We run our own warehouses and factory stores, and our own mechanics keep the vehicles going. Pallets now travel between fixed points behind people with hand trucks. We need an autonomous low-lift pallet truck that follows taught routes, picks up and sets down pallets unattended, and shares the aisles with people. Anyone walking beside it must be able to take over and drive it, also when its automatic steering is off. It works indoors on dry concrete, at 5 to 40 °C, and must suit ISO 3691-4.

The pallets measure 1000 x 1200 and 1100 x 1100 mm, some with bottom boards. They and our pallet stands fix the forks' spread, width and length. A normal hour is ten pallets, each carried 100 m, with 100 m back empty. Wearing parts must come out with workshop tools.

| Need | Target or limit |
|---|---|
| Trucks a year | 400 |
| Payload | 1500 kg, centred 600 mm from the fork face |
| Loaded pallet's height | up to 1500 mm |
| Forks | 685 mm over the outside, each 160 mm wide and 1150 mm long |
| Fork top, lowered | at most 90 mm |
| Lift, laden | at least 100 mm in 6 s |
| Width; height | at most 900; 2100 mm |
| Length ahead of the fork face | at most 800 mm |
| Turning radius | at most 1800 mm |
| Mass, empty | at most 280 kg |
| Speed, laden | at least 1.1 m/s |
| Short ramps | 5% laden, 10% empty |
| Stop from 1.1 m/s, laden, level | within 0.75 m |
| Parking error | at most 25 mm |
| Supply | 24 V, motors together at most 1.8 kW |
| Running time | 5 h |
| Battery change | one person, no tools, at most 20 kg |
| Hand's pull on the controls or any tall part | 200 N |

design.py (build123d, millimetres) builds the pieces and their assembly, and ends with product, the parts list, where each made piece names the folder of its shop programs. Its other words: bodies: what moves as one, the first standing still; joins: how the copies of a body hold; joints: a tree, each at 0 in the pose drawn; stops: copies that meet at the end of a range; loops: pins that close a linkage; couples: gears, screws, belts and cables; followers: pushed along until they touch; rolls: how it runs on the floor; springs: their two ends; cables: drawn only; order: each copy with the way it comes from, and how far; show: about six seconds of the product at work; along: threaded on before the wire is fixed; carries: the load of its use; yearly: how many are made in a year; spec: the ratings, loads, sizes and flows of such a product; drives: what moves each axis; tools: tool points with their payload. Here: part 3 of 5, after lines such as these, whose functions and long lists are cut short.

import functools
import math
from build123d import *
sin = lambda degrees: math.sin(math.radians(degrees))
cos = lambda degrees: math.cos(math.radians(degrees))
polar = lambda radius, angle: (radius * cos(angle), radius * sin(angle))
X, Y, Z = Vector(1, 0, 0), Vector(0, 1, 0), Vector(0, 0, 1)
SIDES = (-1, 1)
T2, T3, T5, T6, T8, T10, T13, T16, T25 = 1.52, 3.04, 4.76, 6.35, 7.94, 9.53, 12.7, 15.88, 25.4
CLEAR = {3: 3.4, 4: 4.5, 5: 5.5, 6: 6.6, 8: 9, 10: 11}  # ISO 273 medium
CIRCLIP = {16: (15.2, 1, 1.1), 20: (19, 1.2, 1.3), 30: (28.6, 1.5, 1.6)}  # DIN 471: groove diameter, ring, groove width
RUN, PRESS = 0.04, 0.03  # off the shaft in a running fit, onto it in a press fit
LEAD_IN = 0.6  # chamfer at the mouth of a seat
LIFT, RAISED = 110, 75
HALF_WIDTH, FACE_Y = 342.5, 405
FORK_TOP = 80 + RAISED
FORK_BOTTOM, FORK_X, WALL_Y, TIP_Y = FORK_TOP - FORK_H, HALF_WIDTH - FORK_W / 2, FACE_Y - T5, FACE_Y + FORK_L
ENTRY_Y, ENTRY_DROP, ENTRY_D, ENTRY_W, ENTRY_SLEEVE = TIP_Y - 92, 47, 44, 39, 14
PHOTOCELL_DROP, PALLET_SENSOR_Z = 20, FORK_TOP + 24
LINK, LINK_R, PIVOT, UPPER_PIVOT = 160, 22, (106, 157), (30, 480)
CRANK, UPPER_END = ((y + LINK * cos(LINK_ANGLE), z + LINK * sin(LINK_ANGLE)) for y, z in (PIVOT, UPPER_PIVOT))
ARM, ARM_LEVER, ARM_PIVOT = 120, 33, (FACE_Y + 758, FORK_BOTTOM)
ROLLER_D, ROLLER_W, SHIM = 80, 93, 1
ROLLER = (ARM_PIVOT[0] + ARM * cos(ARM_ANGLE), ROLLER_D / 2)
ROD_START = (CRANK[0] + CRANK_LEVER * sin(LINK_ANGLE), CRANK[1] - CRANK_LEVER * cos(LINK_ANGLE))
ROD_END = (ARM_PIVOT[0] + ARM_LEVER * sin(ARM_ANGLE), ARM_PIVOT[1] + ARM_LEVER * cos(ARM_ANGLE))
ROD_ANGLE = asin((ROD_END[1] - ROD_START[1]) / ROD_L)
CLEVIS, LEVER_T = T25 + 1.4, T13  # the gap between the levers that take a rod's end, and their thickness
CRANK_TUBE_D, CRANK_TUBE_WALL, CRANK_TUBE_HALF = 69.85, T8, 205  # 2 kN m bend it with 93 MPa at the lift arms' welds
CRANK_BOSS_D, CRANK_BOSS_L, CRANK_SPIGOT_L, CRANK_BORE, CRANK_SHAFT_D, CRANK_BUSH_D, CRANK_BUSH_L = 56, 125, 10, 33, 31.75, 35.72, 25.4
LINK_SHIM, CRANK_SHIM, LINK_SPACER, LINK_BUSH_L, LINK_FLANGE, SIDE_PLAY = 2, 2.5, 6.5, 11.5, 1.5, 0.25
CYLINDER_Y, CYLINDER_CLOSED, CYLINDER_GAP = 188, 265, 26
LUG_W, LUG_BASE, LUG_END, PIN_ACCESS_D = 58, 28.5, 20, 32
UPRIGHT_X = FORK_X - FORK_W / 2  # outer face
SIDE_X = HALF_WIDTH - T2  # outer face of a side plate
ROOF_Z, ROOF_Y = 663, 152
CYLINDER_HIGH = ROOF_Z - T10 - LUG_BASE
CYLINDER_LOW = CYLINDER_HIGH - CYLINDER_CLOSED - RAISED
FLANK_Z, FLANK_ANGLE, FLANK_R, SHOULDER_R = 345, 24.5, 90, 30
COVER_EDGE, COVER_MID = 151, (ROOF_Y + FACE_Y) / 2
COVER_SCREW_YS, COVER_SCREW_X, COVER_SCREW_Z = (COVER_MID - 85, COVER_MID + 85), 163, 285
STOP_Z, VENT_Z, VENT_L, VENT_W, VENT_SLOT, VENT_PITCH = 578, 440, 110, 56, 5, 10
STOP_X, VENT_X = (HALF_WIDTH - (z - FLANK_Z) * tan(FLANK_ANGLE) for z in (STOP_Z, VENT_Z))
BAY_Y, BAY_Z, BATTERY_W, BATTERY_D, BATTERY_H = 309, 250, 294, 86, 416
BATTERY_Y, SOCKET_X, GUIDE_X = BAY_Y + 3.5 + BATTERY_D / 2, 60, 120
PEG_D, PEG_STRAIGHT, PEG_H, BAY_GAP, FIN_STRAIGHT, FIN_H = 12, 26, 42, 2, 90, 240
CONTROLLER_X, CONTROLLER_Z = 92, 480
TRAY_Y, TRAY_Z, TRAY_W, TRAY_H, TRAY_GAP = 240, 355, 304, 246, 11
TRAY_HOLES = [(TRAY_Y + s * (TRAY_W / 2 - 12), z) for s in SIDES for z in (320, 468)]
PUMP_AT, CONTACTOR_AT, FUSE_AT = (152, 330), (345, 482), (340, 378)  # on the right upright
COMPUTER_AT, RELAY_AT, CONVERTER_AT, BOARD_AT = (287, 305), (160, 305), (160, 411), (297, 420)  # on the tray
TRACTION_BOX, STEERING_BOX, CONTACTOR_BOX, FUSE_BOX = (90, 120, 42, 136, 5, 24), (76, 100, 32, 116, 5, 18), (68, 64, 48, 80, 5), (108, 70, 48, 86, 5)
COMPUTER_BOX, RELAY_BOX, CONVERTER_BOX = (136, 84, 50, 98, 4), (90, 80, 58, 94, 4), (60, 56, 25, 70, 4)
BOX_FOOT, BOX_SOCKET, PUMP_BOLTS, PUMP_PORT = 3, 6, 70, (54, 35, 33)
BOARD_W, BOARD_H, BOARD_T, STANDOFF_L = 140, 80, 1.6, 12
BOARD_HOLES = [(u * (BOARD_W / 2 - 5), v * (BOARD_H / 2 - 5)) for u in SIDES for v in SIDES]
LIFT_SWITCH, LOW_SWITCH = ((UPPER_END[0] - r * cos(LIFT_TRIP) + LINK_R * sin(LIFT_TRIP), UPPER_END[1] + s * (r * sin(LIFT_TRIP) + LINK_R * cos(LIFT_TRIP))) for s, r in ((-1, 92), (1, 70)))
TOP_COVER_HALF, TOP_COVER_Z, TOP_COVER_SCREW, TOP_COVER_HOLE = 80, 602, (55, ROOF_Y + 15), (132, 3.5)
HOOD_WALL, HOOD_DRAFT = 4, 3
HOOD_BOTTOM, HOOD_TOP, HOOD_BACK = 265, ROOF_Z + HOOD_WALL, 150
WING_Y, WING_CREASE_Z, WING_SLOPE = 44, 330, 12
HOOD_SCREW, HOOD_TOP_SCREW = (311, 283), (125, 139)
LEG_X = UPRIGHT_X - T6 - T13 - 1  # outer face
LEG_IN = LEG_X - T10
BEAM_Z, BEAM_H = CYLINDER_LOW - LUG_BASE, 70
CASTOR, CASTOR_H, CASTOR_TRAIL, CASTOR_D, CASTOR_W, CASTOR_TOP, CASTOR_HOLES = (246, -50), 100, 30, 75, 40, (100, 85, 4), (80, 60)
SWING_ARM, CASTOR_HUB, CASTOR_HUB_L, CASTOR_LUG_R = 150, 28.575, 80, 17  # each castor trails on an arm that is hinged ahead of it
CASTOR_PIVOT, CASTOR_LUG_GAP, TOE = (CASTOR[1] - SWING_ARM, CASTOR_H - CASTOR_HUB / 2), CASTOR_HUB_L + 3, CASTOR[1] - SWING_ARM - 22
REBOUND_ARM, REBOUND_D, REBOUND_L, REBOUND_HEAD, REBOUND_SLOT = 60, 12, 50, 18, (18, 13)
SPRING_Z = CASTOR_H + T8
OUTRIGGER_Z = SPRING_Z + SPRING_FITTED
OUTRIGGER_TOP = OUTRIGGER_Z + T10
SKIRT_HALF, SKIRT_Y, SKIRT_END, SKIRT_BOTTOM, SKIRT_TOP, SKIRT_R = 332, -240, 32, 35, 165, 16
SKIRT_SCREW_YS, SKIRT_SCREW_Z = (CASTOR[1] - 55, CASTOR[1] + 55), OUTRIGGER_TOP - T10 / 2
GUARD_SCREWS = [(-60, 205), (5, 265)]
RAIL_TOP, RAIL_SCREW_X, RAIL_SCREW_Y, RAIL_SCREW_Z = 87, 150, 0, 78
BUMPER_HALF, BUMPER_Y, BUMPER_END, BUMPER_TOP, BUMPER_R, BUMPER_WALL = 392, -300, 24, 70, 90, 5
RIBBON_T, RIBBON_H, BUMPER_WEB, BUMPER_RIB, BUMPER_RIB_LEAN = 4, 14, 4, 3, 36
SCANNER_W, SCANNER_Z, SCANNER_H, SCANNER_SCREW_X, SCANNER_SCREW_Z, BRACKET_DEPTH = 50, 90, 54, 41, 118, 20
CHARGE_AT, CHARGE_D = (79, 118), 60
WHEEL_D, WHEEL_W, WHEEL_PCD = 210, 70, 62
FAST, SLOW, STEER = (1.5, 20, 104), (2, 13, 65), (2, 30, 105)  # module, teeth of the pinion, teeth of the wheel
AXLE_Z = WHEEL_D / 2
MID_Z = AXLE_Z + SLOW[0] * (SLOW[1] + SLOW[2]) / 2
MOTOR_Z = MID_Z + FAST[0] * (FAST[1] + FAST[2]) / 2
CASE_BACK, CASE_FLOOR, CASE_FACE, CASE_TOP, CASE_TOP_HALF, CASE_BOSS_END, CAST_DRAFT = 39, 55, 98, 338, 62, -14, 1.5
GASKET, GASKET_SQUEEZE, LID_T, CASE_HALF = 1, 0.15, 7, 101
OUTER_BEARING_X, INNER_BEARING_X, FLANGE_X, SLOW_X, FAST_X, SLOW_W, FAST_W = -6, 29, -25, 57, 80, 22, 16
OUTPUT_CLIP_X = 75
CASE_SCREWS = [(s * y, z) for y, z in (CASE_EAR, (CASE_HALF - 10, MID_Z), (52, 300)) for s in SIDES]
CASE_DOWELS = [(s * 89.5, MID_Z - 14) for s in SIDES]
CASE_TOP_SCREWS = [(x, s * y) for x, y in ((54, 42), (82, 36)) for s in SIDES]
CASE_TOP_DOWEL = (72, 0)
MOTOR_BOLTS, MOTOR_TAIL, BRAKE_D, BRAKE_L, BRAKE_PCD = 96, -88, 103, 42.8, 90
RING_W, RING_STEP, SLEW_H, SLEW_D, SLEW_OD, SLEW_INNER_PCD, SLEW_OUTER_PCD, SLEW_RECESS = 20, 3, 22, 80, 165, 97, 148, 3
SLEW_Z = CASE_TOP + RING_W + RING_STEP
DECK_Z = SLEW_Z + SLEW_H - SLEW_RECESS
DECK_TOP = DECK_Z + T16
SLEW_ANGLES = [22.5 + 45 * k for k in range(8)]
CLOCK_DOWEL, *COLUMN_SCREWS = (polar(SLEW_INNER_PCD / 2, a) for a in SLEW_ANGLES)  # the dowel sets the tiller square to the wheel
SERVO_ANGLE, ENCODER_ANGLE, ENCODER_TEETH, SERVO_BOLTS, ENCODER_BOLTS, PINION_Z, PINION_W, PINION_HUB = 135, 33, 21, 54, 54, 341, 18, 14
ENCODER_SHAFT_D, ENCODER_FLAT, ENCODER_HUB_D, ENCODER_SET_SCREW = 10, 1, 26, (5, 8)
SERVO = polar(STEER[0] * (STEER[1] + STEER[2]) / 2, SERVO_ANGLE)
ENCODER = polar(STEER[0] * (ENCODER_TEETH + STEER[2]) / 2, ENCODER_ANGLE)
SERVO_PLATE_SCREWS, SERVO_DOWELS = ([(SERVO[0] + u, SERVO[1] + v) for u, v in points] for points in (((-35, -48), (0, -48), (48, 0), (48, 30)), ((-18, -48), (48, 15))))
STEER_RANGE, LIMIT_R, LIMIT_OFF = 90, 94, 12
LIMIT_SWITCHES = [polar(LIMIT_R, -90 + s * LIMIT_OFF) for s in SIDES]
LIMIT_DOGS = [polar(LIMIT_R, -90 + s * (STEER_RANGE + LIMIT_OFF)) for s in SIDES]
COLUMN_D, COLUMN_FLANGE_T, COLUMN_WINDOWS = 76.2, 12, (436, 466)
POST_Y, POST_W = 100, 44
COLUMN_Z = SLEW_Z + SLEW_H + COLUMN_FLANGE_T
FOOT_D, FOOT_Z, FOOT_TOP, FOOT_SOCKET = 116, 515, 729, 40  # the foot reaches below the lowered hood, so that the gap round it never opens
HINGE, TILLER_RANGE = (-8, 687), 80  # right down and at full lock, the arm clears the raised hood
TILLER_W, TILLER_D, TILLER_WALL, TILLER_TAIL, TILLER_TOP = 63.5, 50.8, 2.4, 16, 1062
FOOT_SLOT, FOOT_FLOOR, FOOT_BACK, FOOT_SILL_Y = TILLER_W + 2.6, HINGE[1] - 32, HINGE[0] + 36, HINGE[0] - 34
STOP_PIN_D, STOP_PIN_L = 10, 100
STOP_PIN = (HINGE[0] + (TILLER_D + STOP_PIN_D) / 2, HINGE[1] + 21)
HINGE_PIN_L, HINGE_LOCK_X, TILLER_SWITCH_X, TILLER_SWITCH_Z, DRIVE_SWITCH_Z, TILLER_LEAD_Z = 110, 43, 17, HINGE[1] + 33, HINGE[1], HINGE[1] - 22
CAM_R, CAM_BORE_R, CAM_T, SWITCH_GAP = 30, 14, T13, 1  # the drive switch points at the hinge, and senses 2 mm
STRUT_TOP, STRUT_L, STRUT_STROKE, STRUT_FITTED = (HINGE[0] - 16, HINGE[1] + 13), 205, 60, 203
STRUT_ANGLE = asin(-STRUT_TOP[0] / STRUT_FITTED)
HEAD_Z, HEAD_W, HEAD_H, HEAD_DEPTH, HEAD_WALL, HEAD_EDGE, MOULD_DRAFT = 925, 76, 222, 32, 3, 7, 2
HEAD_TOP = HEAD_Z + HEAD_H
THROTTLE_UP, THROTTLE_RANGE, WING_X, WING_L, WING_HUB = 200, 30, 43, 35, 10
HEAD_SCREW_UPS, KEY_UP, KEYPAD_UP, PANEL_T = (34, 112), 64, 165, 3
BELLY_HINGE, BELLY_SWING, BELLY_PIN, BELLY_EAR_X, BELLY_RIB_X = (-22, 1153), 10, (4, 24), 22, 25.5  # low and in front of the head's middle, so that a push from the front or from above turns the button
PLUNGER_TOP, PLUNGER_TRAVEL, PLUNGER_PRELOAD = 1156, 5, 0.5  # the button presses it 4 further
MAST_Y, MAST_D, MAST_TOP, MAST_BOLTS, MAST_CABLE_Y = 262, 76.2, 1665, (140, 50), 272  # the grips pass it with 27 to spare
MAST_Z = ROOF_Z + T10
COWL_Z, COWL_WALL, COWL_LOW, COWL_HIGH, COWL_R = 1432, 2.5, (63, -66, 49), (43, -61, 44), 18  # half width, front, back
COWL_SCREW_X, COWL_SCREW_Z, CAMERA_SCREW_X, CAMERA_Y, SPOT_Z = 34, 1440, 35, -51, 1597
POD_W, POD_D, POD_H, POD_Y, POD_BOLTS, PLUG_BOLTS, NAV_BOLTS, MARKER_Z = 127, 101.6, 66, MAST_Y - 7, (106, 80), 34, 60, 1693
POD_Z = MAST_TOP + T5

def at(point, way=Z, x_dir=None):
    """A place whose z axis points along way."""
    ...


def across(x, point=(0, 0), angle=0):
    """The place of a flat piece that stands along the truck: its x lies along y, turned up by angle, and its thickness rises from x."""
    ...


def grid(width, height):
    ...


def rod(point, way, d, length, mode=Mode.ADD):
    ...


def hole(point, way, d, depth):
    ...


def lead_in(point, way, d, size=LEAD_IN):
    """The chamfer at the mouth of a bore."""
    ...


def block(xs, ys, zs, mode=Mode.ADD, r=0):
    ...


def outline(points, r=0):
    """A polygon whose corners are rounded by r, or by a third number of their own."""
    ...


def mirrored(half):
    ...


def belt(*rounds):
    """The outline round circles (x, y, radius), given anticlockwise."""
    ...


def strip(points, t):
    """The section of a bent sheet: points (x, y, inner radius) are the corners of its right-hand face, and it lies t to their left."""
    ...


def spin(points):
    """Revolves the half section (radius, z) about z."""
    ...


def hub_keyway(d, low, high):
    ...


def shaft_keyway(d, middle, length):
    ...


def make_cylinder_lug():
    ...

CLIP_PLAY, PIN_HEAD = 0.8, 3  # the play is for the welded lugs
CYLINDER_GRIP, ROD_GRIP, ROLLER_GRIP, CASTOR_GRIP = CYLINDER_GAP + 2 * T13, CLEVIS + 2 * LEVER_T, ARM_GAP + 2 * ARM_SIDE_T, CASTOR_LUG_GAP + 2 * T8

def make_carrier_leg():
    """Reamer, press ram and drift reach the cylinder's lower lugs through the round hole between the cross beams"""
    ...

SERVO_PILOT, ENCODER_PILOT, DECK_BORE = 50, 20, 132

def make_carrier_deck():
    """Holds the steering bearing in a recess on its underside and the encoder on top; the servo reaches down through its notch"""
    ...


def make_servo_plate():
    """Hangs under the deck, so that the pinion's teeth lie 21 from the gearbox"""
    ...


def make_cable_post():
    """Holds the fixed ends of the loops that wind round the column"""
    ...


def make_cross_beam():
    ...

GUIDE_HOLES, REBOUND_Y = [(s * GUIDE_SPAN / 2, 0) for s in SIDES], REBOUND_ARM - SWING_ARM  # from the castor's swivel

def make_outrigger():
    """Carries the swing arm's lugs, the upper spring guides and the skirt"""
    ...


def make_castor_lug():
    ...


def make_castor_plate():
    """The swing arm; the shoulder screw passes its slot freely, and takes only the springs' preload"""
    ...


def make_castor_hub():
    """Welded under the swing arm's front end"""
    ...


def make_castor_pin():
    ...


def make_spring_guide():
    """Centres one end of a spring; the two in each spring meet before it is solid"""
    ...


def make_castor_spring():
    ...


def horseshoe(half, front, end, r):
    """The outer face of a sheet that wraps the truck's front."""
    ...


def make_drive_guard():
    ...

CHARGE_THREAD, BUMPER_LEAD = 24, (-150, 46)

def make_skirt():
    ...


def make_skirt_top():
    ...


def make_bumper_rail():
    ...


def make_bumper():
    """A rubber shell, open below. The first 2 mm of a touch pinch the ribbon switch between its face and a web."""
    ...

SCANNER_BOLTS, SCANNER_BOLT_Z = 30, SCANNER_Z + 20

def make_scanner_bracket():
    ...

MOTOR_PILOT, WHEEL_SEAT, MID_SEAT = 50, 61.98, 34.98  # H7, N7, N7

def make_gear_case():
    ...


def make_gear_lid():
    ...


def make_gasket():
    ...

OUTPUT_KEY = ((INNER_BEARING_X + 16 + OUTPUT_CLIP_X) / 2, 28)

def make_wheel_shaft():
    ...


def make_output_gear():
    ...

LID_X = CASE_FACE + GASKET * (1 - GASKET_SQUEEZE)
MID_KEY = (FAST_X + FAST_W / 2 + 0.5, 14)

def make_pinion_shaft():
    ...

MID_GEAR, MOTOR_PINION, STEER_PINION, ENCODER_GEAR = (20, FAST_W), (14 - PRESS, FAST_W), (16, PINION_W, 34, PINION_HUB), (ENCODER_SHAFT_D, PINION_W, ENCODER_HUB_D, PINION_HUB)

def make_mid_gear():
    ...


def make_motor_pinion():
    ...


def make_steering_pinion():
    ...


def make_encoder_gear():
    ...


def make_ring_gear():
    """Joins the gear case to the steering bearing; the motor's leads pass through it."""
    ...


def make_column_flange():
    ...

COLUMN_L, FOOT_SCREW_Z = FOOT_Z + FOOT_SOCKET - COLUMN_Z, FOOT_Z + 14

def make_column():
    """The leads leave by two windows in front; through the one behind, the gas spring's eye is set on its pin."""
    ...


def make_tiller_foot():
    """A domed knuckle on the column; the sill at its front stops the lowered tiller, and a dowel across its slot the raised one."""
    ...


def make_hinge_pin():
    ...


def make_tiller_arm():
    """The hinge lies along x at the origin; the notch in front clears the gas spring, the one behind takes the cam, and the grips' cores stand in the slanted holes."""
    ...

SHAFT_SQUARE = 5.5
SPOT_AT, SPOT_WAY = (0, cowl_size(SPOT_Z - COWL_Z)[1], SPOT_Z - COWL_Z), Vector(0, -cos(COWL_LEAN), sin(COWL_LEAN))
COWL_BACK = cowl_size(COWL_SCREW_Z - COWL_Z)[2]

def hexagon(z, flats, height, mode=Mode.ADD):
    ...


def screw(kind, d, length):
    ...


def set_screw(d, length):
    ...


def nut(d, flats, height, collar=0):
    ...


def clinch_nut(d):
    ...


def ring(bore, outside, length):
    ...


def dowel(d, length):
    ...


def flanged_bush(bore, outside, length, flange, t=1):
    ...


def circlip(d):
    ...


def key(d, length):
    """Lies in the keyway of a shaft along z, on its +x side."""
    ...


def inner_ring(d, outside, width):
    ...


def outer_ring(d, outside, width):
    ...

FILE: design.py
def make_slew_outer():
    with BuildPart() as part:
        spin([(62.25, 0), (SLEW_OD / 2, 0), (SLEW_OD / 2, SLEW_H - 1), (SLEW_OD / 2 - 1, SLEW_H), (62.25, SLEW_H), (62.25, 17.2), (68.45, 11), (62.25, 4.8)])
        for a in SLEW_ANGLES:
            hole((*polar(SLEW_OUTER_PCD / 2, a), 0), Z, 6, SLEW_H)
    return part.part


def make_slew_inner():
    with BuildPart() as part:
        spin([(SLEW_D / 2, 0), (61.75, 0), (61.75, 4.8), (62, 4.8), (68.2, 11), (62, 17.2), (61.75, 17.2), (61.75, SLEW_H), (SLEW_D / 2, SLEW_H)])
        for a in SLEW_ANGLES:
            hole((*polar(SLEW_INNER_PCD / 2, a), 0), Z, CLEAR[6], SLEW_H)
    return part.part


def make_wheel_centre():
    w = WHEEL_W / 2
    with BuildPart() as part:
        spin([(20, -w), (88, -w), (88, w), (79, w), (77, FLANGE_X, 6), (20, FLANGE_X)])
        for k in range(5):
            hole((*polar(WHEEL_PCD / 2, 72 * k), -w), Z, CLEAR[8], 12)
    return part.part


def tyre(bore, outside, width, r):
    with BuildPart() as part:
        spin([(bore / 2, -width / 2), (outside / 2, -width / 2, r), (outside / 2, width / 2, r), (bore / 2, width / 2)])
    return part.part


def make_roller_core():
    w, seat = ROLLER_W / 2, 46.985 / 2  # N7, for a 6204
    with BuildPart() as part:
        spin([(seat, -w), (29, -w), (29, w), (seat, w), (seat, w - 14), (21, w - 14), (21, 14 - w), (seat, 14 - w)])
    return part.part


MOTOR_PLUG, MOTOR_KEYS = (-62, 14), ((FAST_X + FAST_W / 2, 14), (MOTOR_TAIL - 11, 14))
BRAKE_ANGLES = (0, 120, 240)


def make_traction_motor():
    """In the gear case's directions, about its own shaft; its terminal box lies on its front, so that it draws out under the ring gear. Liquid sealant under its flange is not drawn"""
    with BuildPart() as part:
        spin([(0, MOTOR_TAIL), (52, MOTOR_TAIL), (55, MOTOR_TAIL + 3), (55, MOTOR_TAIL + 22), (53.5, MOTOR_TAIL + 22), (53.5, 15), (55, 15), (55, CASE_BACK - 10), (0, CASE_BACK - 10)])
        block((-57, 57), (-57, 57), (CASE_BACK - 10, CASE_BACK), r=8)
        rod((0, 0, CASE_BACK), Z, MOTOR_PILOT - 0.03, 4)
        block((-MOTOR_PLUG[1], 22), (MOTOR_PLUG[0] - 10, -45), (-44, 18), r=3)
        for point in grid(MOTOR_BOLTS, MOTOR_BOLTS):
            hole((*point, CASE_BACK), -Z, CLEAR[8], 10)
        for a in BRAKE_ANGLES:
            hole((*polar(BRAKE_PCD / 2, a), MOTOR_TAIL), Z, 5, 15)
        hole((0, 0, MOTOR_TAIL), Z, 17.1, 140)
        hole((0, 0, MOTOR_TAIL + 25), Z, 61, 75)
    return part.part


def make_traction_rotor():
    with BuildPart() as part:
        tail, end = MOTOR_TAIL - 24, FAST_X + FAST_W
        spin([(0, tail), (7 - LEAD_IN, tail), (7, tail + LEAD_IN), (7, MOTOR_TAIL), (8.5, MOTOR_TAIL), (8.5, FAST_X), (7, FAST_X), (7, end - LEAD_IN), (7 - LEAD_IN, end), (0, end)])
        rod((0, 0, MOTOR_TAIL + 25.1), Z, 60, 74.8)
        for seat in MOTOR_KEYS:
            shaft_keyway(14, *seat)
    return part.part


def make_brake_body():
    """Stands on three sleeves; its disc runs on the motor's end shield."""
    r, gap = BRAKE_D / 2, 7.4
    with BuildPart() as part:
        spin([(16, gap), (r, gap), (r, BRAKE_L - 1), (r - 1, BRAKE_L), (16, BRAKE_L)])
        for a in BRAKE_ANGLES:
            rod((*polar(BRAKE_PCD / 2, a), 0), Z, 9, gap)
            hole((*polar(BRAKE_PCD / 2, a), 0), Z, 5.3, BRAKE_L)
    return part.part


def make_brake_disc():
    with BuildPart() as part:
        spin([(7, 0.2), (39.5, 0.2), (39.5, 7.2), (15, 7.2), (15, 20.2), (7, 20.2)])
        hub_keyway(14, 0, 21)
    return part.part


SERVO_DROP, ENCODER_DROP = DECK_Z - PINION_Z, DECK_TOP - PINION_Z


def make_servo():
    with BuildPart() as part:
        block((-33, 33), (-33, 33), (0, 8), r=5)
        rod((0, 0, 0), -Z, SERVO_PILOT - 0.04, 5)
        rod((0, 0, 8), Z, 62, 48)
        spin([(0, 56), (29, 56), (29, 114), (26, 117), (0, 117)])
        block((-11, 11), (25, 40), (88, 110), r=2)  # socket
        for point in grid(SERVO_BOLTS, SERVO_BOLTS):
            hole((*point, 0), Z, CLEAR[5], 8)
        hole((0, 0, -5), Z, STEER_PINION[0] + 0.1, 40)
        hole((0, 0, 12), Z, 40.2, 24.2)
    return part.part


SERVO_KEY = (16 - SERVO_DROP, 28)


def make_servo_shaft():
    with BuildPart() as part:
        rod((0, 0, -SERVO_DROP), Z, STEER_PINION[0], SERVO_DROP + 20)
        rod((0, 0, 12.1), Z, 40, 24)
        shaft_keyway(STEER_PINION[0], *SERVO_KEY)
    return part.part


def make_encoder():
    with BuildPart() as part:
        extrude(belt((0, -ENCODER_BOLTS / 2, 6), (0, 0, 21), (0, ENCODER_BOLTS / 2, 6), (0, 0, 21)), 4)
        rod((0, 0, 0), -Z, ENCODER_PILOT - 0.04, 14)
        rod((0, 0, 4), Z, 40, 36)
        rod((0, 0, 40), Z, 14, 8)  # socket
        for s in SIDES:
            hole((0, s * ENCODER_BOLTS / 2, 0), Z, CLEAR[4], 4)
        hole((0, 0, -14), Z, ENCODER_SHAFT_D + 0.1, 24)
        hole((0, 0, 10), Z, 20.2, 8.2)
    return part.part


def make_encoder_shaft():
    """The gear's set screw bears on a flat, whose ends keep the gear from sliding off."""
    r, screw_z = ENCODER_SHAFT_D / 2, PINION_W + PINION_HUB / 2 - ENCODER_DROP
    with BuildPart() as part:
        rod((0, 0, -ENCODER_DROP), Z, ENCODER_SHAFT_D, ENCODER_DROP + 12)
        block((-r, ENCODER_FLAT - r), (-r, r), (screw_z - 3, screw_z + 3), Mode.SUBTRACT)
        rod((0, 0, 10.1), Z, 20, 8)
    return part.part


def eye(d, bore, width, z, neck):
    """A round eye about x at height z, with a square neck that runs along z."""
    rod((-width / 2, 0, z), X, d, width)
    block((-width / 2, width / 2), (-0.3 * d, 0.3 * d), (z, z + neck))
    hole((-width / 2, 0, z), X, bore, width)


def make_cylinder_barrel():
    with BuildPart() as part:
        eye(40, 20.1, 25, 0, 24)
        spin([(0, 24), (23, 24), (25, 26), (25, CYLINDER_CLOSED - 58), (23, CYLINDER_CLOSED - 56), (12.55, CYLINDER_CLOSED - 56), (12.55, 58 + LIFT), (20, 58 + LIFT), (20, 36), (0, 36)])
    return part.part


CYLINDER_PORT = 40


def make_cylinder_rod():
    """The oil comes in at its head and runs down its bore."""
    with BuildPart() as part:
        eye(40, 20.1, 25, CYLINDER_CLOSED, -30)
        spin([(0, 36), (19.95, 36), (19.95, 58), (12.5, 58), (12.5, CYLINDER_CLOSED - 52), (17, CYLINDER_CLOSED - 52), (17, CYLINDER_CLOSED - 28), (0, CYLINDER_CLOSED - 28)])
        rod((0, 0, CYLINDER_CLOSED - CYLINDER_PORT), X, 19, 30)  # G 1/4
    return part.part


def make_strut_tube():
    with BuildPart() as part:
        eye(16, 8.1, 10, 0, 20)
        spin([(0, 20), (6, 20), (9, 23), (9, 121), (8, 122), (4.05, 122), (4.05, 112), (7, 112), (7, 104 - STRUT_STROKE), (0, 104 - STRUT_STROKE)])
    return part.part


def make_strut_rod():
    with BuildPart() as part:
        eye(16, 8.1, 10, STRUT_L, -20)
        spin([(0, 104), (6.95, 104), (6.95, 112), (4, 112), (4, STRUT_L - 20), (0, STRUT_L - 20)])
    return part.part


def make_shoulder_screw():
    """Its shoulder bears on z = 0."""
    r, head, top = (REBOUND_D - RUN) / 2, REBOUND_HEAD / 2, REBOUND_L + 9
    with BuildPart() as part:
        spin([(0, -9), (5, -9), (5, 0), (r, 0), (r, REBOUND_L), (head, REBOUND_L), (head, top - 0.8), (head - 0.8, top), (0, top)])
        hexagon(top - 4.9, 6, 5, Mode.SUBTRACT)
    return part.part


def make_grease_nipple():
    """Its seat lies on z = 0, and its head points along x."""
    with BuildPart() as part:
        rod((0, 0, 0), -Z, 6, 5.5)
        hexagon(0, 9, 12.5)
        with Locations(at((0, 0, 8.5), X)):
            Cylinder(2.4, 9, align=(Align.CENTER, Align.CENTER, Align.MIN))
            with Locations((0, 0, 10)):
                Sphere(3.25)
    return part.part


def make_castor_top():
    length, width, t = CASTOR_TOP
    with BuildPart() as part:
        block((-length / 2, length / 2), (-width / 2, width / 2), (-t, 0), r=8)
        spin([(0, -t), (27, -t), (33, -9), (7, -9), (7, -19.2), (11, -19.2), (8, -22), (0, -22)])
        for point in grid(*CASTOR_HOLES):
            hole((*point, 0), -Z, CLEAR[8], t)
    return part.part


CASTOR_AXLE = (CASTOR_TRAIL, CASTOR_D / 2 - CASTOR_H)


def make_castor_fork():
    half = CASTOR_W / 2 + 7
    with BuildPart() as part:
        extrude(Plane.XZ * strip([(half, -90), (half, -15, 4), (-half, -15, 4), (-half, -90)], 4), 70, both=True)
        extrude(Plane.YZ * belt((*CASTOR_AXLE, 13), (24, -19, 6), (-24, -19, 6)), 40, both=True, mode=Mode.INTERSECT)
        spin([(0, -15), (35, -15), (33, -9.5), (0, -9.5)])
        hole((0, 0, -24), Z, 14.2, 24)
        rod((-half, *CASTOR_AXLE), X, 12, 2 * half)
        for s in SIDES:
            rod((s * half, *CASTOR_AXLE), s * X, 18, 6)
    return part.part


def make_castor_wheel():
    w = CASTOR_W / 2
    with BuildPart() as part:
        spin([(6.1, -w - 2.8), (11, -w - 2.8), (11, -w), (CASTOR_D / 2, -w, 4), (CASTOR_D / 2, w, 4), (11, w), (11, w + 2.8), (6.1, w + 2.8)])
    return part.part


def boxed_unit(length, height, depth, span, d, motor_socket=0):
    """A cased unit with a screw lug and two sockets above and below."""
    with BuildPart() as part:
        block((-length / 2, length / 2), (-height / 2, height / 2), (0, depth), r=3)
        block((-10, 10), (-span / 2 - 6, span / 2 + 6), (0, BOX_FOOT), r=2)
        for s in SIDES:
            hole((0, s * span / 2, 0), Z, CLEAR[d], BOX_FOOT)
            for u in SIDES:
                block((u * 7, u * (length / 2 - 3)), (s * height / 2, s * (height / 2 + BOX_SOCKET)), (depth - 17, depth - 3))
        if motor_socket:
            rod((0, 0, depth), Z, motor_socket, BOX_SOCKET)
    return part.part


def make_power_unit():
    """Tank below, valve block with its two bolts in the middle, motor above; it lies on z = 0."""
    with BuildPart() as part:
        block((-45, 45), (-22, 22), (0, 82), r=2)
        block((-44, 44), (-108, -22), (2, 80), r=10)
        rod((0, 22, 42), Y, 78, 118)
        rod((0, 140, 42), Y, 56, 10)
        rod((-45, 0, 26), -X, 32, 34)  # lowering valve's coil
        block((45, PUMP_PORT[0] + 9), (-9, 9), (PUMP_PORT[2] - 9, PUMP_PORT[2] + 9), r=2)  # pressure port with its elbow, G 1/4
        rod(PUMP_PORT, -Y, 16, PUMP_PORT[1] - 8)
        for s in SIDES:
            hole((s * PUMP_BOLTS / 2, 0, 0), Z, CLEAR[8], 82)
            hole((s * PUMP_BOLTS / 2, 0, 82), -Z, 15, 18)
    return part.part


def make_battery():
    with BuildPart() as part:
        block((-BATTERY_W / 2, BATTERY_W / 2), (-BATTERY_D / 2, BATTERY_D / 2), (0, BATTERY_H), r=6)
        chamfer(part.edges().group_by(Axis.Z)[0] + part.edges().group_by(Axis.Z)[-1], 2)
        block((-70, 70), (-26, 26), (BATTERY_H - 36, BATTERY_H), Mode.SUBTRACT, 8)
        rod((-70, 0, BATTERY_H - 10), X, 18, 140)  # handle
        block((SOCKET_X - 38, SOCKET_X + 38), (-17, 31), (0, 8), Mode.SUBTRACT, 3)
        block((SOCKET_X - 18.3, SOCKET_X + 18.3), (-12.3, 26.3), (8, 26), Mode.SUBTRACT, 2)
        for s in SIDES:
            hole((s * GUIDE_X, 0, 0), Z, PEG_D + 0.5, PEG_H + 2)
            lead_in((s * GUIDE_X, 0, 0), Z, PEG_D + 0.5, 2)
    return part.part


def make_battery_peg():
    """Its taper finds the battery, and has centred it 8 before the socket meets it."""
    with BuildPart() as part:
        spin([(0, -8), (2.4, -8), (3, -7.4), (3, 0), (PEG_D / 2, 0), (PEG_D / 2, PEG_STRAIGHT), (2, PEG_H), (0, PEG_H)])
        for s in SIDES:
            block((s * 5, s * PEG_D), (-PEG_D, PEG_D), (4, 12), Mode.SUBTRACT)
    return part.part


SOCKET_FLANGE = 2


def make_battery_socket():
    with BuildPart() as part:
        block((-18, 18), (-12, 26), (-28, 26), r=2)
        chamfer(part.edges().group_by(Axis.Z)[-1], 1.5)
        block((-36, 36), (-12, 26), (0, SOCKET_FLANGE), r=2)
        for s in SIDES:
            hole((s * 30, 0, 0), Z, CLEAR[5], SOCKET_FLANGE)
    return part.part

def make_stop_collar():
    """Shields the button from knocks; a hand reaches the button through its notches."""
    with BuildPart() as part:
        spin([(11.15, 0), (30, 0), (30, 30, 1.2), (27, 30), (27, 1), (11.15, 1)])
        for angle in (45, 135):
            with BuildSketch(Plane((0, 0, 30), x_dir=Z, z_dir=(*polar(1, angle), 0))):
                Circle(11)
            extrude(amount=32, both=True, mode=Mode.SUBTRACT)
    return part.part


def make_stop_body():
    with BuildPart() as part:
        spin([(0, -13), (11, -13), (11, 0), (14.75, 0), (14.75, 11, 1.2), (0, 11)])
    return part.part


def make_stop_head():
    with BuildPart() as part:
        spin([(0, 11), (9, 11), (9, 20), (20, 20, 1.5), (20, 39, 9), (0, 39)])
    return part.part


def make_stop_contacts():
    with BuildPart() as part:
        block((-15, 15), (-19, 19), (-22, -13), r=2)
        block((-10, 10), (-19, 19), (-47, -22))
    return part.part


def stud_unit(section, d, stud):
    """A round lamp, aerial or socket with its seat on z = 0 and a threaded stud below."""
    with BuildPart() as part:
        spin([(0, -stud), (d / 2, -stud), (d / 2, 0), *section])
    return part.part


def make_beacon_base():
    with BuildPart() as part:
        add(stud_unit([(25, 0), (25, 30), (0, 30)], 12, 14))
        hole((0, 0, 30), -Z, 42, 8)
    return part.part


def make_charge_socket():
    with BuildPart() as part:
        add(stud_unit([(CHARGE_D / 2, 0), (CHARGE_D / 2, 3, 2), (0, 3)], CHARGE_THREAD, 22))
        for s in SIDES:
            hole((s * 8, 0, 3), -Z, 7, 2.5)
    return part.part


def sensor(d, length):
    """A threaded barrel whose face lies on z = 0."""
    with BuildPart() as part:
        spin([(0, 0), (d / 2, 0), (d / 2, length), (0, length)])
    return part.part


def make_safety_scanner():
    """Its back lies on y = 0; the window of its head stands clear of the skirt."""
    with BuildPart() as part:
        block((-SCANNER_W / 2, SCANNER_W / 2), (-SCANNER_W, 0), (0, 28), r=3)
        with Locations((0, -SCANNER_W / 2 - 1, 28)):
            Cone(23, 19.5, SCANNER_H - 28, align=(Align.CENTER, Align.CENTER, Align.MIN))
        fillet(part.edges().group_by(Axis.Z)[-1], 4)
        for s in SIDES:
            hole((s * SCANNER_BOLTS / 2, 0, SCANNER_BOLT_Z - SCANNER_Z), -Y, 4, 9)
    return part.part


def make_bumper_switch():
    a, low = BUMPER_WALL, SKIRT_BOTTOM + 1
    with BuildPart() as part:
        extrude(Plane.XY.offset(low) * strip(horseshoe(BUMPER_HALF - a, BUMPER_Y + a, BUMPER_END - 36, BUMPER_R - a - RIBBON_T), RIBBON_T), RIBBON_H)
    return part.part


def make_nav_scanner():
    with BuildPart() as part:
        block((-44, 44), (-44, 44), (0, 14), r=14)
        spin([(0, 14), (50, 14), (58, 20), (58, 62), (50, 68), (46, 104), (50, 106), (50, 120, 6), (0, 120)])
        for point in grid(NAV_BOLTS, NAV_BOLTS):
            hole((*point, 0), Z, 5, 10)
    return part.part


def make_camera():
    """Hangs from z = 0 and looks along -y."""
    with BuildPart() as part:
        extrude(Plane.XZ.offset(-11) * outline(mirrored([(89, -52, 6), (89, -20, 14), (68, 0, 8)])), 40, dir=-Y)
        fillet(part.faces().sort_by(Axis.Y)[0].edges(), 4)
        for x, d in ((-52, 16), (-20, 12), (14, 12), (52, 16)):
            hole((x, -29, -26), Y, d, 2)
        for s in SIDES:
            hole((s * CAMERA_SCREW_X, 0, 0), -Z, 4, 10)
    return part.part


def slab(length, height, depth, r):
    with BuildPart() as part:
        block((-length / 2, length / 2), (-height / 2, height / 2), (0, depth), r=r)
    return part.part


def make_throttle_unit():
    """Its shaft runs along z; a lug on the shaft meets the ends of a sector inside."""
    half = HEAD_DEPTH - HEAD_WALL
    with BuildPart() as part:
        block((-44, 12), (-half, half), (-28, -11))
        hole((0, 0, -28), Z, 8.1, 17)
        with BuildSketch(Plane.XY.offset(-24)):
            Circle(6.2)
            add(outline([(0, 0), polar(16, 180 - THROTTLE_RANGE - 15), polar(18, 180), polar(16, 180 + THROTTLE_RANGE + 15)]))
        extrude(amount=8.2, mode=Mode.SUBTRACT)
    return part.part


def make_throttle_shaft():
    end, shoulder = WING_X + WING_L, WING_X + WING_L - WING_HUB  # it ends in the wings, clear of the grips
    with BuildPart() as part:
        block(*[(-half, half) for half in (SHAFT_SQUARE / 2, SHAFT_SQUARE / 2, end)])
        rod((0, 0, -shoulder), Z, 8, 2 * shoulder)
        with BuildSketch(Plane.XY.offset(-23.9)):
            Circle(6)
            add(outline([(0, 0), polar(12, 165), polar(12, 195)]))
        extrude(amount=8)
    return part.part


def make_belly_switch():
    """Its groove sits in the head's top wall, whose outer face lies on z = 0."""
    with BuildPart() as part:
        spin([(0, -15), (10, -15), (10, -HEAD_WALL - 0.5), (8, -HEAD_WALL - 0.5), (8, 0), (11, 0), (11, 3), (5.05, 3), (5.05, -5), (6.5, -5), (6.5, -8 - PLUNGER_TRAVEL), (0, -8 - PLUNGER_TRAVEL)])
    return part.part


def make_belly_plunger():
    top = PLUNGER_TOP + PLUNGER_PRELOAD - HEAD_TOP
    with BuildPart() as part:
        spin([(0, -8), (6.4, -8), (6.4, -5), (5, -5), (5, top, 1), (0, top)])
    return part.part


def make_key_switch():
    with BuildPart() as part:
        add(stud_unit([(10.5, 0), (10.5, 3), (8, 5), (0, 5)], 16, 30))
        block((-1, 1), (-4, 4), (2, 5), Mode.SUBTRACT)
    return part.part


def make_keypad():
    with BuildPart() as part:
        add(slab(48, 62, 1.2, 4))
        for point in grid(22, 26):
            rod((*point, 1.2), Z, 15, 1)
    return part.part


# Where the copies sit
def on_frame(x, point, way=1):
    """A place on an upright or the tray, its z across the truck and its y up."""
    return at((x, *point), way * X, way * Y)


def in_drive(z, x=0, turn=0):
    """A place on a shaft of the traction gear."""
    return at((x, 0, z), X, (0, sin(turn), -cos(turn)))


def meshed(count, angle):
    """How far a pinion is turned that meets the ring gear at that angle."""
    return angle + 180 - 180 / count + angle * STEER[2] / count


def pair(x, t):
    """Where the thickness of a left and a right plate begins; x is the right one's inner face."""
    return (-x - t, x)


FORKS = [s * FORK_X for s in SIDES]
CLEVIS_XS = [fork + x for fork in FORKS for x in pair(CLEVIS / 2, LEVER_T)]
LUG_XS = pair(CYLINDER_GAP / 2, T13)
ENTRY_Z, ENTRY_GAP = FORK_TOP - ENTRY_DROP, ENTRY_W / 2 + 0.5
LINK_X, LIFT_ARM_X = UPRIGHT_X - T6 - SIDE_PLAY - LINK_FLANGE - T10, LEG_IN - LINK_SHIM - SIDE_PLAY - LINK_FLANGE - T13
TRAY_X = -UPRIGHT_X - TRAY_GAP - T3
ROD_PLACES = [across(x, ROD_START, ROD_ANGLE) for x in FORKS]
along_rod = lambda distance: [place * at((distance, 0, 0), X, Y) for place in ROD_PLACES]
DRIVE, MOTOR_TURN = in_drive(AXLE_Z), 180 / FAST[1]
BRAKE = at((MOTOR_TAIL, 0, MOTOR_Z), -X, -Z)
SERVO_TURN, ENCODER_TURN = meshed(STEER[1], SERVO_ANGLE), meshed(ENCODER_TEETH, ENCODER_ANGLE)
STEER_PINION_AT, ENCODER_GEAR_AT = Location((*SERVO, PINION_Z), (0, 0, SERVO_TURN)), Location((*ENCODER, PINION_Z), (0, 0, ENCODER_TURN))
CASTORS = [(s * CASTOR[0], CASTOR[1]) for s in SIDES]
GUIDES = [(x + u, y + v) for x, y in CASTORS for u, v in GUIDE_HOLES]
CASTOR_PINS = [at((s * (CASTOR[0] + CASTOR_GRIP / 2), *CASTOR_PIVOT), s * X, Y) for s in SIDES]
BELLY_AXIS, BELLY_PIN_X = (HINGE[0] + BELLY_HINGE[0], BELLY_HINGE[1]), HEAD_W / 2 + 3.3 - BELLY_PIN[1]
FRONT_SHELL, REAR_SHELL = (at((0, HINGE[0], HEAD_Z), s * Y, -s * X) for s in SIDES)
STRUT_WAY = Vector(0, sin(STRUT_ANGLE), -cos(STRUT_ANGLE))
STRUT = at((0, *STRUT_TOP), STRUT_WAY, X)
THROTTLE_AT = (0, HINGE[0], HEAD_Z + THROTTLE_UP)
STOP_WAYS = [Vector(s * cos(FLANK_ANGLE), 0, sin(FLANK_ANGLE)) for s in SIDES]
STOPS = [at((s * STOP_X, COVER_MID, STOP_Z), way, Y) for s, way in zip(SIDES, STOP_WAYS)]
SPOT = at(Vector(SPOT_AT) + (0, MAST_Y, COWL_Z), SPOT_WAY, X)
BRACKET_Y = SKIRT_Y + T3
BOXES = {"Traction controller": (at((CONTROLLER_X, BAY_Y - T3, CONTROLLER_Z), -Y, X), TRACTION_BOX), "Steering controller": (at((-CONTROLLER_X, BAY_Y - T3, CONTROLLER_Z), -Y, X), STEERING_BOX),
         "Contactor": (on_frame(UPRIGHT_X, CONTACTOR_AT), CONTACTOR_BOX), "Fuse holder": (on_frame(UPRIGHT_X, FUSE_AT), FUSE_BOX), "Computer": (on_frame(TRAY_X, COMPUTER_AT, -1), COMPUTER_BOX),
         "Safety relay": (on_frame(TRAY_X, RELAY_AT, -1), RELAY_BOX), "Converter": (on_frame(TRAY_X, CONVERTER_AT, -1), CONVERTER_BOX)}
box_screws = lambda *names: [BOXES[name][0] * Pos(0, s * BOXES[name][1][3] / 2, BOX_FOOT) for name in names for s in SIDES]
BOARD = on_frame(TRAY_X + T3 - STANDOFF_L, BOARD_AT, -1)
LINK_PINS = ([at((s * LEG_IN, *PIVOT), -s * X, Y) for s in SIDES] + [at((s * LEG_X, *UPPER_PIVOT), s * X, Y) for s in SIDES] + [at((s * (UPRIGHT_X - T6), *UPPER_END), -s * X, Y) for s in SIDES])
LINK_NUTS = [place * at((0, 0, -t), -Z, Y) for place, t in zip(LINK_PINS, [T10] * 4 + [T6] * 2)]
LINK_BUSHES = [at((s * x, *point), s * X) for x, point in ((LIFT_ARM_X + T13, PIVOT), (LINK_X + T10, UPPER_PIVOT), (LINK_X + T10, UPPER_END)) for s in SIDES]
CRANK_ENDS = [at((s * (CRANK_TUBE_HALF + CRANK_BOSS_L), *CRANK), -s * X, Y) for s in SIDES]
PHOTOCELLS = [*[(x, TIP_Y, FORK_TOP - PHOTOCELL_DROP) for x in FORKS], (0, FACE_Y, PALLET_SENSOR_Z)]
PEGS = [Pos(s * GUIDE_X, BATTERY_Y, BAY_Z) for s in SIDES]
# Proximity switches: the places of their faces and of their nuts. Two end the steering; then forks up, tiller upright, forks down, tiller in its drive zone
on_link = lambda point: (at((-LINK_X - T10 - 1, *point), -X), at((-UPRIGHT_X, *point), -X))
in_foot = lambda x, y, z: (at((x, HINGE[0] + y, z), Y), at((x, FOOT_BACK, z), -Y, X))
SWITCHES = [*[((*point, CASE_TOP + RING_W + 9.5), (*point, DECK_TOP)) for point in LIMIT_SWITCHES], on_link(LIFT_SWITCH), in_foot(-TILLER_SWITCH_X, TILLER_D / 2 + SWITCH_GAP, TILLER_SWITCH_Z),
            on_link(LOW_SWITCH), in_foot(TILLER_SWITCH_X, CAM_R + SWITCH_GAP, DRIVE_SWITCH_Z)]
CYLINDER_PINS = [at((CYLINDER_GRIP / 2, CYLINDER_Y, z), X, Y) for z in (CYLINDER_LOW, CYLINDER_HIGH)]
# Each grease nipple points along its lever
ROD_PINS = [at((s * (FORK_X + ROD_GRIP / 2), *point), s * X, (0, point[0] - pivot[0], point[1] - pivot[1])) for point, pivot in ((ROD_START, CRANK), (ROD_END, ARM_PIVOT)) for s in SIDES]
ARM_AXLES = [at((s * HALF_WIDTH, *ARM_PIVOT), s * X, Y) for s in SIDES]
ROLLER_AXLES = [at((s * (FORK_X + ROLLER_GRIP / 2), *ROLLER), s * X, Y) for s in SIDES]
clips = lambda pins, d, grip: [place * Pos(0, 0, -grip - CLIP_PLAY - 0.05 - CIRCLIP[d][1]) for place in pins]
ROLLER_BEARINGS = [across(fork + x, ROLLER) for fork in FORKS for x in pair(ROLLER_W / 2 - 14, 14)]
WHEEL_BEARINGS = [in_drive(AXLE_Z, x) for x in (OUTER_BEARING_X, INNER_BEARING_X)]
MID_BEARINGS = [in_drive(MID_Z, x) for x in (CASE_FLOOR - 11, LID_X)]
HEAD_SCREW_Z, WASHER_T = HEAD_DEPTH + PANEL_T, 1.6

# Screws: standard, thread, length and the places of their heads. Those that touch no plastics and have no lock nut are set with thread locker.
SCREWS = {
    "Entry bolt": ("ISO4762", 10, 65, [at((s * (FORK_X + ENTRY_GAP + T5), ENTRY_Y, ENTRY_Z), s * X) for s in SIDES]),
    "Shaft cap screw": ("ISO7380", 8, 16, [at((s * (SIDE_X + T3), *CRANK), s * X) for s in SIDES]),
    "Cover screw": ("ISO7380", 6, 10, [place for s in SIDES for y in COVER_SCREW_YS for place in (at((s * HALF_WIDTH, y, COVER_SCREW_Z), s * X), at((s * COVER_SCREW_X, y, ROOF_Z + T2)))]
                    + [at((s * TOP_COVER_SCREW[0], TOP_COVER_SCREW[1], ROOF_Z + T2)) for s in SIDES]),
    "Hood screw": ("ISO7380", 6, 12, [place for s in SIDES for place in (at((s * HOOD_SCREW[0], WING_Y - WASHER_T, HOOD_SCREW[1]), -Y), at((s * HOOD_TOP_SCREW[0], HOOD_TOP_SCREW[1], HOOD_TOP + WASHER_T)))]),
    "Tray screw": ("ISO4762", 6, 20, [at((TRAY_X, *point), -X) for point in TRAY_HOLES]),
    "Unit screw": ("ISO4762", 4, 8, box_screws("Computer", "Safety relay", "Converter")),
    "Power screw": ("ISO4762", 5, 8, box_screws("Contactor", "Fuse holder")),
    "Controller screw": ("ISO4762", 5, 8, box_screws("Traction controller", "Steering controller")),
    "Socket screw": ("ISO4762", 5, 8, [at((SOCKET_X + s * 30, BATTERY_Y, BAY_Z + SOCKET_FLANGE)) for s in SIDES]),
    "Board screw": ("ISO4762", 3, 6, [BOARD * Pos(*point, BOARD_T) for point in BOARD_HOLES]),
    "Pump screw": ("ISO4762", 8, 80, [at((UPRIGHT_X + 64, PUMP_AT[0] + s * PUMP_BOLTS / 2, PUMP_AT[1]), X) for s in SIDES]),
    "Guard screw": ("ISO7380", 6, 12, [at((s * (LEG_X + T3), *point), s * X) for s in SIDES for point in GUARD_SCREWS]),
    "Skirt screw": ("ISO7380", 6, 12, [at((s * SKIRT_HALF, y, SKIRT_SCREW_Z), s * X) for s in SIDES for y in SKIRT_SCREW_YS]),
    "Rail screw": ("ISO7380", 6, 10, [place for s in SIDES for place in (at((s * RAIL_SCREW_X, SKIRT_Y - T3, RAIL_SCREW_Z), -Y), at((s * (SKIRT_HALF + T3), RAIL_SCREW_Y, RAIL_SCREW_Z), s * X))]),
    "Bracket screw": ("ISO7380", 5, 8, [at((s * SCANNER_SCREW_X, SKIRT_Y, SCANNER_SCREW_Z), -Y) for s in SIDES]),
    "Scanner screw": ("ISO4762", 4, 10, [at((s * SCANNER_BOLTS / 2, BRACKET_Y + BRACKET_DEPTH + T3, SCANNER_BOLT_Z), Y) for s in SIDES]),
    "Castor screw": ("ISO7380", 8, 12, [at((x + u, y + v, CASTOR_H - CASTOR_TOP[2]), -Z) for x, y in CASTORS for u, v in grid(*CASTOR_HOLES)]),
    "Wheel screw": ("ISO4762", 8, 18, [DRIVE * at((*polar(WHEEL_PCD / 2, 72 * k), -WHEEL_W / 2), -Z) for k in range(5)]),
    "Motor screw": ("ISO4762", 8, 18, [at((CASE_BACK - 10, u, MOTOR_Z + v), -X) for u, v in grid(MOTOR_BOLTS, MOTOR_BOLTS)]),
    "Brake screw": ("ISO4762", 5, 55, [BRAKE * Pos(*polar(BRAKE_PCD / 2, a), BRAKE_L) for a in BRAKE_ANGLES]),
    "Lid screw": ("ISO4762", 6, 20, [at((LID_X + LID_T, *point), X) for point in CASE_SCREWS]),
    "Ring screw": ("ISO4762", 8, 25, [at((*point, CASE_TOP + RING_W - 9)) for point in CASE_TOP_SCREWS]),
    "Limit dog": ("ISO4762", 8, 16, [at((*point, CASE_TOP + RING_W)) for point in LIMIT_DOGS]),
    "Steering stop": ("ISO4762", 12, 35, [at((0, -LIMIT_R, DECK_TOP))]),
    "Deck screw": ("ISO4762", 6, 25, [at((*polar(SLEW_OUTER_PCD / 2, a), DECK_TOP)) for a in SLEW_ANGLES]),
    "Column screw": ("ISO4762", 6, 50, [at((*point, COLUMN_Z)) for point in COLUMN_SCREWS]),
    "Servo plate screw": ("ISO4762", 6, 25, [at((*point, DECK_TOP)) for point in SERVO_PLATE_SCREWS]),
    "Servo screw": ("ISO4762", 5, 16, [at((SERVO[0] + u, SERVO[1] + v, DECK_Z + 8)) for u, v in grid(SERVO_BOLTS, SERVO_BOLTS)]),
    "Encoder screw": ("ISO4762", 4, 12, [at((ENCODER[0], ENCODER[1] + s * ENCODER_BOLTS / 2, DECK_TOP + 4)) for s in SIDES]),
    "Foot screw": ("ISO4762", 8, 18, [at((s * (FOOT_D / 2 - 10), 0, FOOT_SCREW_Z), s * X) for s in SIDES]),
    "Head screw": ("ISO7380", 5, 20, [shell * Pos(0, up, z) for shell, z in ((FRONT_SHELL, HEAD_SCREW_Z), (REAR_SHELL, HEAD_DEPTH)) for up in HEAD_SCREW_UPS]),
    "Mast screw": ("ISO4762", 10, 20, [at((u, MAST_Y + v, MAST_Z)) for u, v in grid(*MAST_BOLTS)]),
    "Camera screw": ("ISO4762", 4, 20, [at((s * CAMERA_SCREW_X, MAST_Y + CAMERA_Y, COWL_Z + T13)) for s in SIDES]),
    "Cowl screw": ("ISO7380", 4, 10, [at((s * COWL_SCREW_X, MAST_Y + COWL_BACK + 0.06, COWL_SCREW_Z), Y) for s in SIDES]),
    "Pod screw": ("ISO4762", 6, 12, [at((u, MAST_Y + v, POD_Z)) for u, v in grid(PLUG_BOLTS, PLUG_BOLTS)]),
    "Pod lid screw": ("ISO4762", 5, 75, [at((u, POD_Y + v, POD_Z + POD_H + T5)) for u, v in grid(*POD_BOLTS)]),
    "Navigation screw": ("ISO4762", 5, 12, [at((u, POD_Y + v, POD_Z + POD_H), -Z) for u, v in grid(NAV_BOLTS, NAV_BOLTS)]),
}

behind = lambda name, grip: [place * at((0, 0, -grip), -Z) for place in SCREWS[name][3]]
# Self-clinching nuts: thread, places, and the sheets that they are pressed into
CLINCHED = {
    "Hood nut": (6, behind("Hood screw", WASHER_T + HOOD_WALL + T3)[::2], ["Front wall-1", "Front wall-2"]),
    "Rail nut": (6, behind("Rail screw", 2 * T3), ["Skirt-1"] * 4),
    "Bracket nut": (5, behind("Bracket screw", 2 * T3), ["Scanner bracket-1"] * 2),
    "Peg nut": (6, [place * at((0, 0, -T3), -Z) for place in PEGS], ["Battery bay-1"] * 2),
    "Socket nut": (5, behind("Socket screw", SOCKET_FLANGE + T3), ["Battery bay-1"] * 2),
    "Controller nut": (5, behind("Controller screw", BOX_FOOT + T3), ["Battery bay-1"] * 4),
    "Unit nut": (4, behind("Unit screw", BOX_FOOT + T3), ["Tray-1"] * 6),
}


def clinched(name):
    d, places, _ = CLINCHED[name]
    return copies(clinch_nut(d), places)


def screws(name):
    *size, places = SCREWS[name]
    return [place * screw(*size) for place in places]


def copies(piece, places):
    return [(place if isinstance(place, Location) else Pos(*place)) * piece for place in places]


def boxed(name):
    return BOXES[name][0] * boxed_unit(*BOXES[name][1])


if __name__ == "__main__":
    assembly = Compound(children=[
        *copies(make_carrier_leg(), [across(x) for x in pair(LEG_IN, T10)]),  # Carrier leg
        Pos(0, 0, DECK_Z) * make_carrier_deck(),  # Carrier deck-1
        across(-T5 / 2, (POST_Y, DECK_TOP)) * make_cable_post(),  # Cable post-1
        *copies(make_cross_beam(), [at((0, CYLINDER_Y + y + T8, BEAM_Z), -Y, X) for y in pair(LUG_W / 2, T8)]),  # Cross beam
        *copies(make_cylinder_lug(), [across(x, (CYLINDER_Y, z), turn) for z, turn in ((CYLINDER_LOW, 0), (CYLINDER_HIGH, 180)) for x in LUG_XS]),  # Cylinder lug
        *copies(make_outrigger(), [at((*CASTORS[0], OUTRIGGER_TOP), -Z, -X), (*CASTORS[1], OUTRIGGER_Z)]),  # Outrigger
        *copies(make_castor_lug(), [across(x + u, CASTOR_PIVOT) for x, _ in CASTORS for u in pair(CASTOR_LUG_GAP / 2, T8)]),  # Castor lug
        *copies(make_castor_hub(), [across(x - CASTOR_HUB_L / 2, CASTOR_PIVOT) for x, _ in CASTORS]),  # Castor hub
        *copies(flanged_bush(16, 18, 12, 24), [at((x + s * CASTOR_HUB_L / 2, *CASTOR_PIVOT), s * X) for x, _ in CASTORS for s in SIDES]),  # Castor bush
        *copies(make_castor_pin(), CASTOR_PINS),  # Castor pin
        *copies(circlip(16), clips(CASTOR_PINS, 16, CASTOR_GRIP)),  # Castor circlip
        *copies(make_spring_guide(), [at((*point, z), way) for z, way in ((SPRING_Z, Z), (OUTRIGGER_Z, -Z)) for point in GUIDES]),  # Spring guide
        *copies(make_castor_spring(), [(*point, SPRING_Z) for point in GUIDES]),  # Castor spring
        *copies(make_shoulder_screw(), [at((x, y + REBOUND_Y, OUTRIGGER_Z), -Z) for x, y in CASTORS]),  # Shoulder screw
        *copies(make_castor_plate(), [(*point, CASTOR_H) for point in CASTORS]),  # Castor plate
        *copies(make_castor_top(), [(*point, CASTOR_H) for point in CASTORS]),  # Castor top
        *copies(make_castor_fork(), [(*point, CASTOR_H) for point in CASTORS]),  # Castor fork
        *copies(make_castor_wheel(), [across(x, (y + CASTOR_TRAIL, CASTOR_D / 2)) for x, y in CASTORS]),  # Castor wheel
        Pos() * make_drive_guard(),  # Drive guard-1
        Pos() * make_skirt(),  # Skirt-1
        Pos(0, 0, SKIRT_TOP - T3) * make_skirt_top(),  # Skirt top-1
        Pos() * make_bumper_rail(),  # Bumper rail-1
        Pos() * make_bumper(),  # Bumper-1
        Pos() * make_bumper_switch(),  # Bumper switch-1
        Pos(0, BRACKET_Y, 0) * make_scanner_bracket(),  # Scanner bracket-1
        Pos(0, BRACKET_Y + BRACKET_DEPTH, SCANNER_Z) * make_safety_scanner(),  # Safety scanner-1
        at((CHARGE_AT[0], SKIRT_Y, CHARGE_AT[1]), -Y, X) * make_charge_socket(),  # Charging socket-1
        at((CHARGE_AT[0], BRACKET_Y, CHARGE_AT[1]), Y, X) * nut(CHARGE_THREAD, 30, 5),  # Charging socket nut-1
        # Steering
        Pos(0, 0, SLEW_Z) * make_slew_outer(),  # Steering bearing outer-1
        Pos(0, 0, SLEW_Z) * make_slew_inner(),  # Steering bearing inner-1
        Pos(0, 0, CASE_TOP) * make_ring_gear(),  # Ring gear-1
        Pos(*CASE_TOP_DOWEL, CASE_TOP - 10) * dowel(8, 24),  # Ring dowel-1
        Pos(*CLOCK_DOWEL, COLUMN_Z - 44) * dowel(5, 40),  # Column dowel-1
        Pos(0, 0, DECK_Z - T8) * make_servo_plate(),  # Servo plate-1
        *copies(dowel(6, 18), [(*point, DECK_Z - 7) for point in SERVO_DOWELS]),  # Servo dowel
        Pos(*SERVO, DECK_Z) * make_servo(),  # Steering servo-1
        Location((*SERVO, DECK_Z), (0, 0, SERVO_TURN)) * make_servo_shaft(),  # Servo shaft-1
        Location((*SERVO, DECK_Z + SERVO_KEY[0]), (0, 0, SERVO_TURN)) * key(STEER_PINION[0], SERVO_KEY[1]),  # Servo key-1
        STEER_PINION_AT * make_steering_pinion(),  # Steering pinion-1
        STEER_PINION_AT * at((-STEER_PINION[0] / 2 - 10, 0, PINION_W + PINION_HUB / 2), -X) * set_screw(6, 10),  # Pinion set screw-1
        Pos(*ENCODER, DECK_TOP) * make_encoder(),  # Steering encoder-1
        Location((*ENCODER, DECK_TOP), (0, 0, ENCODER_TURN)) * make_encoder_shaft(),  # Encoder shaft-1
        ENCODER_GEAR_AT * make_encoder_gear(),  # Encoder gear-1
        ENCODER_GEAR_AT * at((ENCODER_FLAT - ENCODER_SHAFT_D / 2 - ENCODER_SET_SCREW[1], 0, PINION_W + PINION_HUB / 2), -X) * set_screw(*ENCODER_SET_SCREW),  # Encoder set screw-1
        *copies(sensor(8, 40), [face for face, _ in SWITCHES]),  # Proximity switch
        *copies(nut(8, 13, 4), [seat for _, seat in SWITCHES]),  # Switch nut
        Pos(0, 0, COLUMN_Z - COLUMN_FLANGE_T) * make_column_flange(),  # Column flange-1
        Pos(0, 0, COLUMN_Z) * make_column(),  # Column-1
        # Traction
        DRIVE * make_gear_case(),  # Gear case-1
        in_drive(AXLE_Z, CASE_FACE) * make_gasket(),  # Gasket-1
        in_drive(AXLE_Z, LID_X) * make_gear_lid(),  # Gear lid-1
        *copies(dowel(6, 18), [at((CASE_FACE - 11, *point), X) for point in CASE_DOWELS]),  # Lid dowel
        DRIVE * make_wheel_shaft(),  # Wheel shaft-1
        *copies(inner_ring(30, 62, 16), WHEEL_BEARINGS),  # Wheel bearing inner
        *copies(outer_ring(30, 62, 16), WHEEL_BEARINGS),  # Wheel bearing outer
        in_drive(AXLE_Z, CASE_BOSS_END) * ring(40, 62, 7),  # Shaft seal-1
        DRIVE * make_output_gear(),  # Output gear-1
        in_drive(AXLE_Z, OUTPUT_KEY[0]) * key(30, OUTPUT_KEY[1]),  # Output key-1

        in_drive(AXLE_Z, OUTPUT_CLIP_X + 0.05) * circlip(30),  # Output circlip-1
        DRIVE * make_wheel_centre(),  # Wheel centre-1
        DRIVE * tyre(176, WHEEL_D, WHEEL_W, 7),  # Drive tyre-1
        in_drive(MID_Z) * make_pinion_shaft(),  # Pinion shaft-1
        *copies(inner_ring(15, 35, 11), MID_BEARINGS),  # Mid bearing inner
        *copies(outer_ring(15, 35, 11), MID_BEARINGS),  # Mid bearing outer
        in_drive(MID_Z, FAST_X) * make_mid_gear(),  # Mid gear-1
        in_drive(MID_Z, MID_KEY[0]) * key(20, MID_KEY[1]),  # Mid key-1
        in_drive(MOTOR_Z) * make_traction_motor(),  # Traction motor-1
        in_drive(MOTOR_Z, 0, MOTOR_TURN) * make_traction_rotor(),  # Traction rotor-1
        *copies(key(14, 14), [in_drive(MOTOR_Z, x, MOTOR_TURN) for x, _ in MOTOR_KEYS]),  # Motor key
        in_drive(MOTOR_Z, FAST_X, MOTOR_TURN) * make_motor_pinion(),  # Motor pinion-1
        BRAKE * make_brake_body(),  # Brake body-1
        BRAKE * Rot(0, 0, -MOTOR_TURN) * make_brake_disc(),  # Brake disc-1
        # Tiller
        Pos(0, 0, FOOT_Z) * make_tiller_foot(),  # Tiller foot-1
        at((0, *HINGE), X, Y) * make_hinge_pin(),  # Hinge pin-1
        at((HINGE_LOCK_X, HINGE[0] - 20, HINGE[1]), Y) * ring(2.4, 4, 40),  # Lock pin-1
        across(-STOP_PIN_L / 2, STOP_PIN) * dowel(STOP_PIN_D, STOP_PIN_L),  # Tiller stop-1
        Pos(0, *HINGE) * make_tiller_arm(),  # Tiller arm-1
